We need a short straight section of wire mesh cable tray for the installers who fit out server rooms and small offices. They run power and data cables over racks, in ceiling voids and under raised floors, and for short hops they now cut up long tray and throw the rest away. Plan on 100,000 sections a year at a factory cost under €2 each. They go up ladders in cartons of 25, so keep a section under 400 g and under 500 mm long. The space we get is 120 mm wide and 70 mm high.

Each section sits on its own pair of brackets, up to 400 mm apart between centres. It should carry 14 kg of cable spread along it, sag no more than 4 mm, and have half as much load again in hand before anything bends for good. It should hold 50 data cables of 7 mm and still be only half full. A 25 mm bundle has to be able to leave through any opening in the floor or sides. Cables are pulled through by hand, so nothing sharp inside the trough.

It must work with the hardware installers already carry. Brackets and hold-down clips suit the trade's mesh grid, 50 mm across the tray and 100 mm along it, in round wire of 3 to 5 mm. Splice clamps grip the end cross wires of two butted sections, with 6.5 to 8 mm clear between them for an M6 carriage bolt. The tray is also part of the earthing, so stay under 5 mΩ per metre, as IEC 61537 asks. It lives indoors with some condensation, and shouldn't rust, cut ends included.

## Design

**What the load does**

Fourteen kilos is 137 N. I size for 160 N, to have a rating with some room above the request. Spread over a 400 mm span, that gives a bending moment at mid-length of 160 × 400 / 8 = 8,000 N·mm. The brief wants half as much again in hand, so in a steel that yields at 355 MPa I may use 237 MPa.

The other demands are about space. Fifty 7 mm cables have a section of 1,924 mm², so a half-full trough needs about 3,850 mm² inside.

**Width, height and the openings**

The grid is 50 mm across the tray, so the sensible widths are 50, 100 and 150 mm. A 150 mm tray doesn't fit the 120 mm space. A 50 mm tray is about 40 mm wide inside, and even at the full 70 mm of height it offers only some 2,500 mm². So it is 100 mm between the centres of the top wires, 104 mm overall. At 60 mm high, the inside is 89.6 × 52.8 mm, or 4,730 mm².

The cross wires are U-shaped, 100 mm apart. Five of them cover 400 mm, which puts the end ones over the brackets at their widest spacing. The lengthwise wires could lie inside or outside the U. Inside, their cropped ends would sit in the path of the cables at every joint, and the tray would rest on its cross wires, which would then have to land on the brackets. Outside, the cables slide over the round flanks of the cross wires, and the two floor wires bear on a bracket anywhere along the length. I put all of them outside.

Each side gets a top wire, flush with the tips of the legs, and one side wire. The 25 mm bundle decides where the side wire goes. With its axis 23 mm above the underside, it leaves 31 mm clear to the top wire and, measured diagonally, 28.6 mm to the floor wire. At 30 mm the upper opening would shrink to 24 mm; at 15 mm the lower one would be 24.2 mm.

**How many wires, and how thick**

That makes six lengthwise wires. As a first estimate, I let them share the moment as loose rods. A 4 mm wire has a section modulus of 6.28 mm³, so the stress is 8,000 / (6 × 6.28) = 212 MPa. Leaving out the side wires gives 273 MPa at the brief's own 137 N, over my limit. Six 3 mm wires give 431 MPa at 137 N, past yield. Wire of 5 mm is strong enough, but the tray would weigh about 530 g. So all wires are 4 mm.

Loose rods would sag 8.4 mm at 160 N, twice what is allowed. The sides therefore have to work as ladders, with the legs as rungs fixed rigidly to the lengthwise wires. This calls for a real joint at all 30 crossings, and resistance welding gives one without filler, clips or screws. It also carries the earth current.

The welds sink crossing wires into each other. I allow a fifth of the diameter, 0.8 mm, so the axes of two welded wires end up 3.2 mm apart. The sizes above are those after welding. The U is bent with 93.6 mm between the leg axes; before welding the tray is 1.6 mm wider and 0.8 mm taller than it ends up. The collar of flash, about 4.5 mm across, stays on the outer half of the cross wire, away from the cables.

The end cross wires need a look of their own, because the load in the sides comes down there and has to get across to the floor wires on the bracket. If all of it took that route, each corner would see 40 N at 25 mm from the floor wire. At the weld seat the wire is 3.2 mm deep, with a section modulus of about 4.4 mm³, so the stress is 40 × 25 / 4.4 = 227 MPa. That is the highest stress I find by hand, and it is why the rating stops at 160 N.

**The joint to the next section**

The lengthwise wires run 5.5 mm past the centres of the end cross wires, which makes them 411 mm long. When two sections butt, their end cross wires are 11 mm apart between centres and 7 mm clear, within what the splice clamp accepts. All six lengthwise wires are the same piece.

**Wire, bends and zinc at 100,000 a year**

Everything comes from one coil size of S355 wire, low in carbon so that the welds don't turn brittle. Stainless would settle the rust question, but it costs several times as much per kilo, and €2 doesn't leave room for that. The lengthwise wires are straightened and cropped square. The cross wires are straightened, bent twice in one plane on a CNC wire bender and cropped, from about 200 mm of wire each.

The usual alternative is a mesh line, which welds a flat mat and then folds up the sides. At an assumed 60 cross wires a minute, our year's need would occupy one for about 140 hours, too little to justify buying it. Bending first needs only a welding jig as special tooling. It does ask for square crossings clear of the bends, and the nearest weld is almost 14 mm from where a bend ends.

The inside bend radius is 2 mm. The outer skin stretches by about half (2 mm from an axis bent to 4 mm), so each coil has to pass a bend test before use.

For rust, pre-zinced wire would be cheapest, but welding burns the coating at 30 places and cropping leaves every end bare. Hot-dip zinc after welding is thicker than I expect indoor use to need, and can leave drips where cables slide. I electroplate the finished tray, which covers the cut ends and weld marks.

**Putting it together**

The five cross wires go into the jig at their pitch. The floor wires come up from below and are welded, then the left pair from the left and the right pair from the right. Then the ten leg tips are rounded. After a check of width, pitch and twist, the tray is plated. Nothing is bought in except wire; brackets, clips and splice clamps are the installer's own.

**Check against the brief**

- Space: met, 104 mm wide and 60 mm high.
- Length: met, 411 mm.
- Mass: met. About 3,465 mm of wire × 12.57 mm² × 7.85 g/cm³ gives about 340 g.
- Load of 14 kg with half as much again in hand: to be tested. The highest stress I work out at 160 N is 227 MPa, a factor of 1.56, but that leaves out the welds and the bending of the legs as rungs. A load test has to cover both, and sample welds are broken as well.
- Sag under 4 mm: to be tested. My estimate is 1.2 mm.
- Fifty cables at half fill: met, there is room for 61.
- A 25 mm bundle through any opening: met, the tightest is 28.6 mm.
- Nothing sharp inside: met in the trough. The leg tips are cropped square at the rim, where a cable dragged over the side meets them, and the shear has to be kept sharp to avoid burrs. Even a clean crop leaves an edge that can cut a hand or a cable sheath, so the tips are also rounded, to a radius of 0.5 mm, after welding and before the zinc goes on, which adds an operation to the cost. The twelve ends of the lengthwise wires are still square. They lie outside the trough but within reach of hands, and need rounding too; caps would take up room that the splice doesn't have.
- Grid, clips and splice: met as drawn, 50 × 100 mm, 4 mm wire, 7 mm clear. The splice allows each overhang 5.25 to 6 mm, so the check after welding has to include it.
- Earthing under 5 mΩ per metre: to be tested, welds included. Six wires have 75 mm² of steel; at 0.2 µΩ·m that is 2.7 mΩ per metre.
- Rust: to be tested in condensation on plated trays, cut ends and welds included. The zinc thickness has to be set first.
- Cost under €2: not costed. Wire, bending, 30 welds, rounding of tips and wire ends, and plating have to be priced before release. One wire size, two kinds of piece, plain steel and no dies serve it.

The weak spot is a sideways shove on an unspliced end. One leg alone starts to bend for good at about 355 × 4.4 / 52.8 = 30 N at the top wire. The lengthwise wires bring in the next leg, but a careless knee will still bend it. Wire of 5 mm would only about double that force, and would break the mass limit. So this stays open: the buyer has still to say what shove an unspliced end must take, and if it is more than this, the end needs a stiffener, which isn't in the model yet. At the full 400 mm spacing the floor wires also reach only 5.5 mm past the bracket centres, so the clips matter. The rating doesn't hold for longer spans.

design.py (build123d, millimetres) builds the pieces and their assembly, and ends with product, the parts list, where each made piece names the folder of its shop programs. Its other words: bodies: what moves as one, the first standing still; joins: how the copies of a body hold; order: each copy with the way it comes from, and how far; stands: false if it is held, hung or bolted down; mounted: what a wall, door or bench holds; set: formed after fitting; carries: the load of its use; yearly: how many are made in a year; spec: the ratings, loads, sizes and flows of such a product; tools: tool points with their payload.

FILE: design.py
from build123d import *

WIRE = 4                # all wires; their ends are cropped square
WIDTH = 100             # nominal: between the centres of the top wires, as welded
HEIGHT = 60             # underside of the floor wires to the tips of the legs, as welded
CROSS_PITCH = 100       # trade grid of 50 x 100, which brackets, clips and splice clamps fit
FLOOR_PITCH = 50
SIDE_PITCH = 35         # top wire to side wire
CROSS_COUNT = 5
INSIDE_RADIUS = 2       # bends of the cross wire
TIP_RADIUS = 0.5        # rims of the leg tips, rounded after welding to spare hands and cables
SPLICE_GAP = 7          # between the end cross wires of butted trays, for an M6 DIN 603 or 1/4-20 bolt
SET_DOWN = 0.8          # welding sinks crossing wires into each other by a fifth of their diameter
FLASH = 4.5             # across the collar of metal that this squeezes out round a weld
CABLE_LOAD = 160        # newtons, spread evenly, on brackets 400 apart at most

OVERHANG = (SPLICE_GAP + WIRE) / 2  # line wires past the centres of the end cross wires
LENGTH = (CROSS_COUNT - 1) * CROSS_PITCH + 2 * OVERHANG
BEND_RADIUS = INSIDE_RADIUS + WIRE / 2
LAYER = WIRE - SET_DOWN     # between the axes of two welded wires
FLOOR_Z = WIRE / 2
CROSS_Z = FLOOR_Z + LAYER
SPAN = WIDTH - 2 * LAYER    # between the centres of the legs
LEG = HEIGHT - CROSS_Z
TOP_Z = HEIGHT - WIRE / 2   # top wires are flush with the tips of the legs
SIDE_Z = TOP_Z - SIDE_PITCH

CROSS_PLACES = [(0, (i - (CROSS_COUNT - 1) / 2) * CROSS_PITCH, CROSS_Z) for i in range(CROSS_COUNT)]
# Floor, side and top wires, left then right, all outside the cross wires
LINE_ROWS = [(FLOOR_PITCH, FLOOR_Z), (WIDTH, SIDE_Z), (WIDTH, TOP_Z)]
LINE_PLACES = [(side * apart / 2, 0, z) for apart, z in LINE_ROWS for side in (-1, 1)]
# Their welds, midway between the axes
WELD_ROWS = [(FLOOR_PITCH, FLOOR_Z + LAYER / 2), (WIDTH - LAYER, SIDE_Z), (WIDTH - LAYER, TOP_Z)]


def make_cross_blank():
    """The U that the cables lie in, as bent; origin on the wire's axis, in the middle of its bottom."""
    with BuildPart() as wire:
        with BuildLine(Plane.XZ) as path:
            FilletPolyline((-SPAN / 2, LEG), (-SPAN / 2, 0), (SPAN / 2, 0), (SPAN / 2, LEG), radius=BEND_RADIUS)
        with BuildSketch(Plane.XY.offset(LEG)):
            with Locations((-SPAN / 2, 0)):
                Circle(WIRE / 2)
        sweep(path=path.line)
    return wire.part


def make_cross_wire():
    """The same U as welded, its tips rounded: each line wire has sunk into it and raised a collar of flash."""
    with BuildPart() as wire:
        add(make_cross_blank())
        # Drawn before the flash, while the two rims are still plain circles
        fillet(wire.edges().sort_by(Axis.Z)[-2:], radius=TIP_RADIUS)
        with Locations([(side * apart / 2, 0, z - CROSS_Z) for apart, z in WELD_ROWS for side in (-1, 1)]):
            Sphere(FLASH / 2)
        split(bisect_by=Plane.XY.offset(LEG), keep=Keep.BOTTOM)
        # Both wires give in a weld; here the cross wire takes all the set-down
        with BuildSketch(Plane.XZ):
            with Locations([(x, z - CROSS_Z) for x, _, z in LINE_PLACES]):
                Circle(WIRE / 2)
        extrude(amount=FLASH, both=True, mode=Mode.SUBTRACT)
    return wire.part


def make_line_wire():
    """A straight wire along the tray; origin in its middle."""
    with BuildPart() as wire:
        with BuildSketch(Plane.XZ):
            Circle(WIRE / 2)
        extrude(amount=LENGTH / 2, both=True)
    return wire.part


if __name__ == "__main__":
    cross_wire = make_cross_wire()
    line_wire = make_line_wire()
    assembly = Compound(children=[
        *[Location(place) * cross_wire for place in CROSS_PLACES],  # Cross wire
        *[Location(place) * line_wire for place in LINE_PLACES],  # Line wire
    ])

CROSS_WIRES = [f"Cross wire-{i + 1}" for i in range(CROSS_COUNT)]
LINE_WIRES = [f"Line wire-{i + 1}" for i in range(len(LINE_PLACES))]
FLOOR_WIRES, LEFT_WIRES, RIGHT_WIRES = LINE_WIRES[:2], LINE_WIRES[2::2], LINE_WIRES[3::2]
MATERIAL = "structural steel S355"

product = {
    "name": "Wire mesh cable tray",
    "yearly": 100000,
    "pieces": {
        # Set in the jig, hot, by the squeeze of the welding electrodes
        "Cross wire": {"folder": "cross_wire", "material": MATERIAL, "finish": "zinc steel", "set": True},
        "Line wire": {"folder": "line_wire", "material": MATERIAL, "finish": "zinc steel"},
    },
    "bodies": {"tray": CROSS_WIRES + LINE_WIRES},
    # A resistance weld at every crossing, without filler
    "joins": [[cross, line, "weld"] for cross in CROSS_WIRES for line in LINE_WIRES],
    # A mesh line welds the wires flat and then folds the sides; here the cross wires come bent
    "order": [
        {"put": CROSS_WIRES},
        {"put": FLOOR_WIRES, "from": [0, 0, -1], "travel": 30},
        {"put": LEFT_WIRES, "from": [-1, 0, 0], "travel": 30},
        {"put": RIGHT_WIRES, "from": [1, 0, 0], "travel": 30},
    ],
    # In service the floor wires are clipped down on brackets
    "stands": False,
    "mounted": FLOOR_WIRES,
    "carries": [{"on": CROSS_WIRES, "newtons": CABLE_LOAD}],
    "spec": {
        "size": [LENGTH, WIDTH + WIRE, HEIGHT],
        "grams": 340,
        # Lifted off its brackets by a top wire, once the fitter's clips and splice clamps are undone
        "swap": {"pull": [0, 0, 1], "grip": LEFT_WIRES[-1], "tools": True},
    },
}
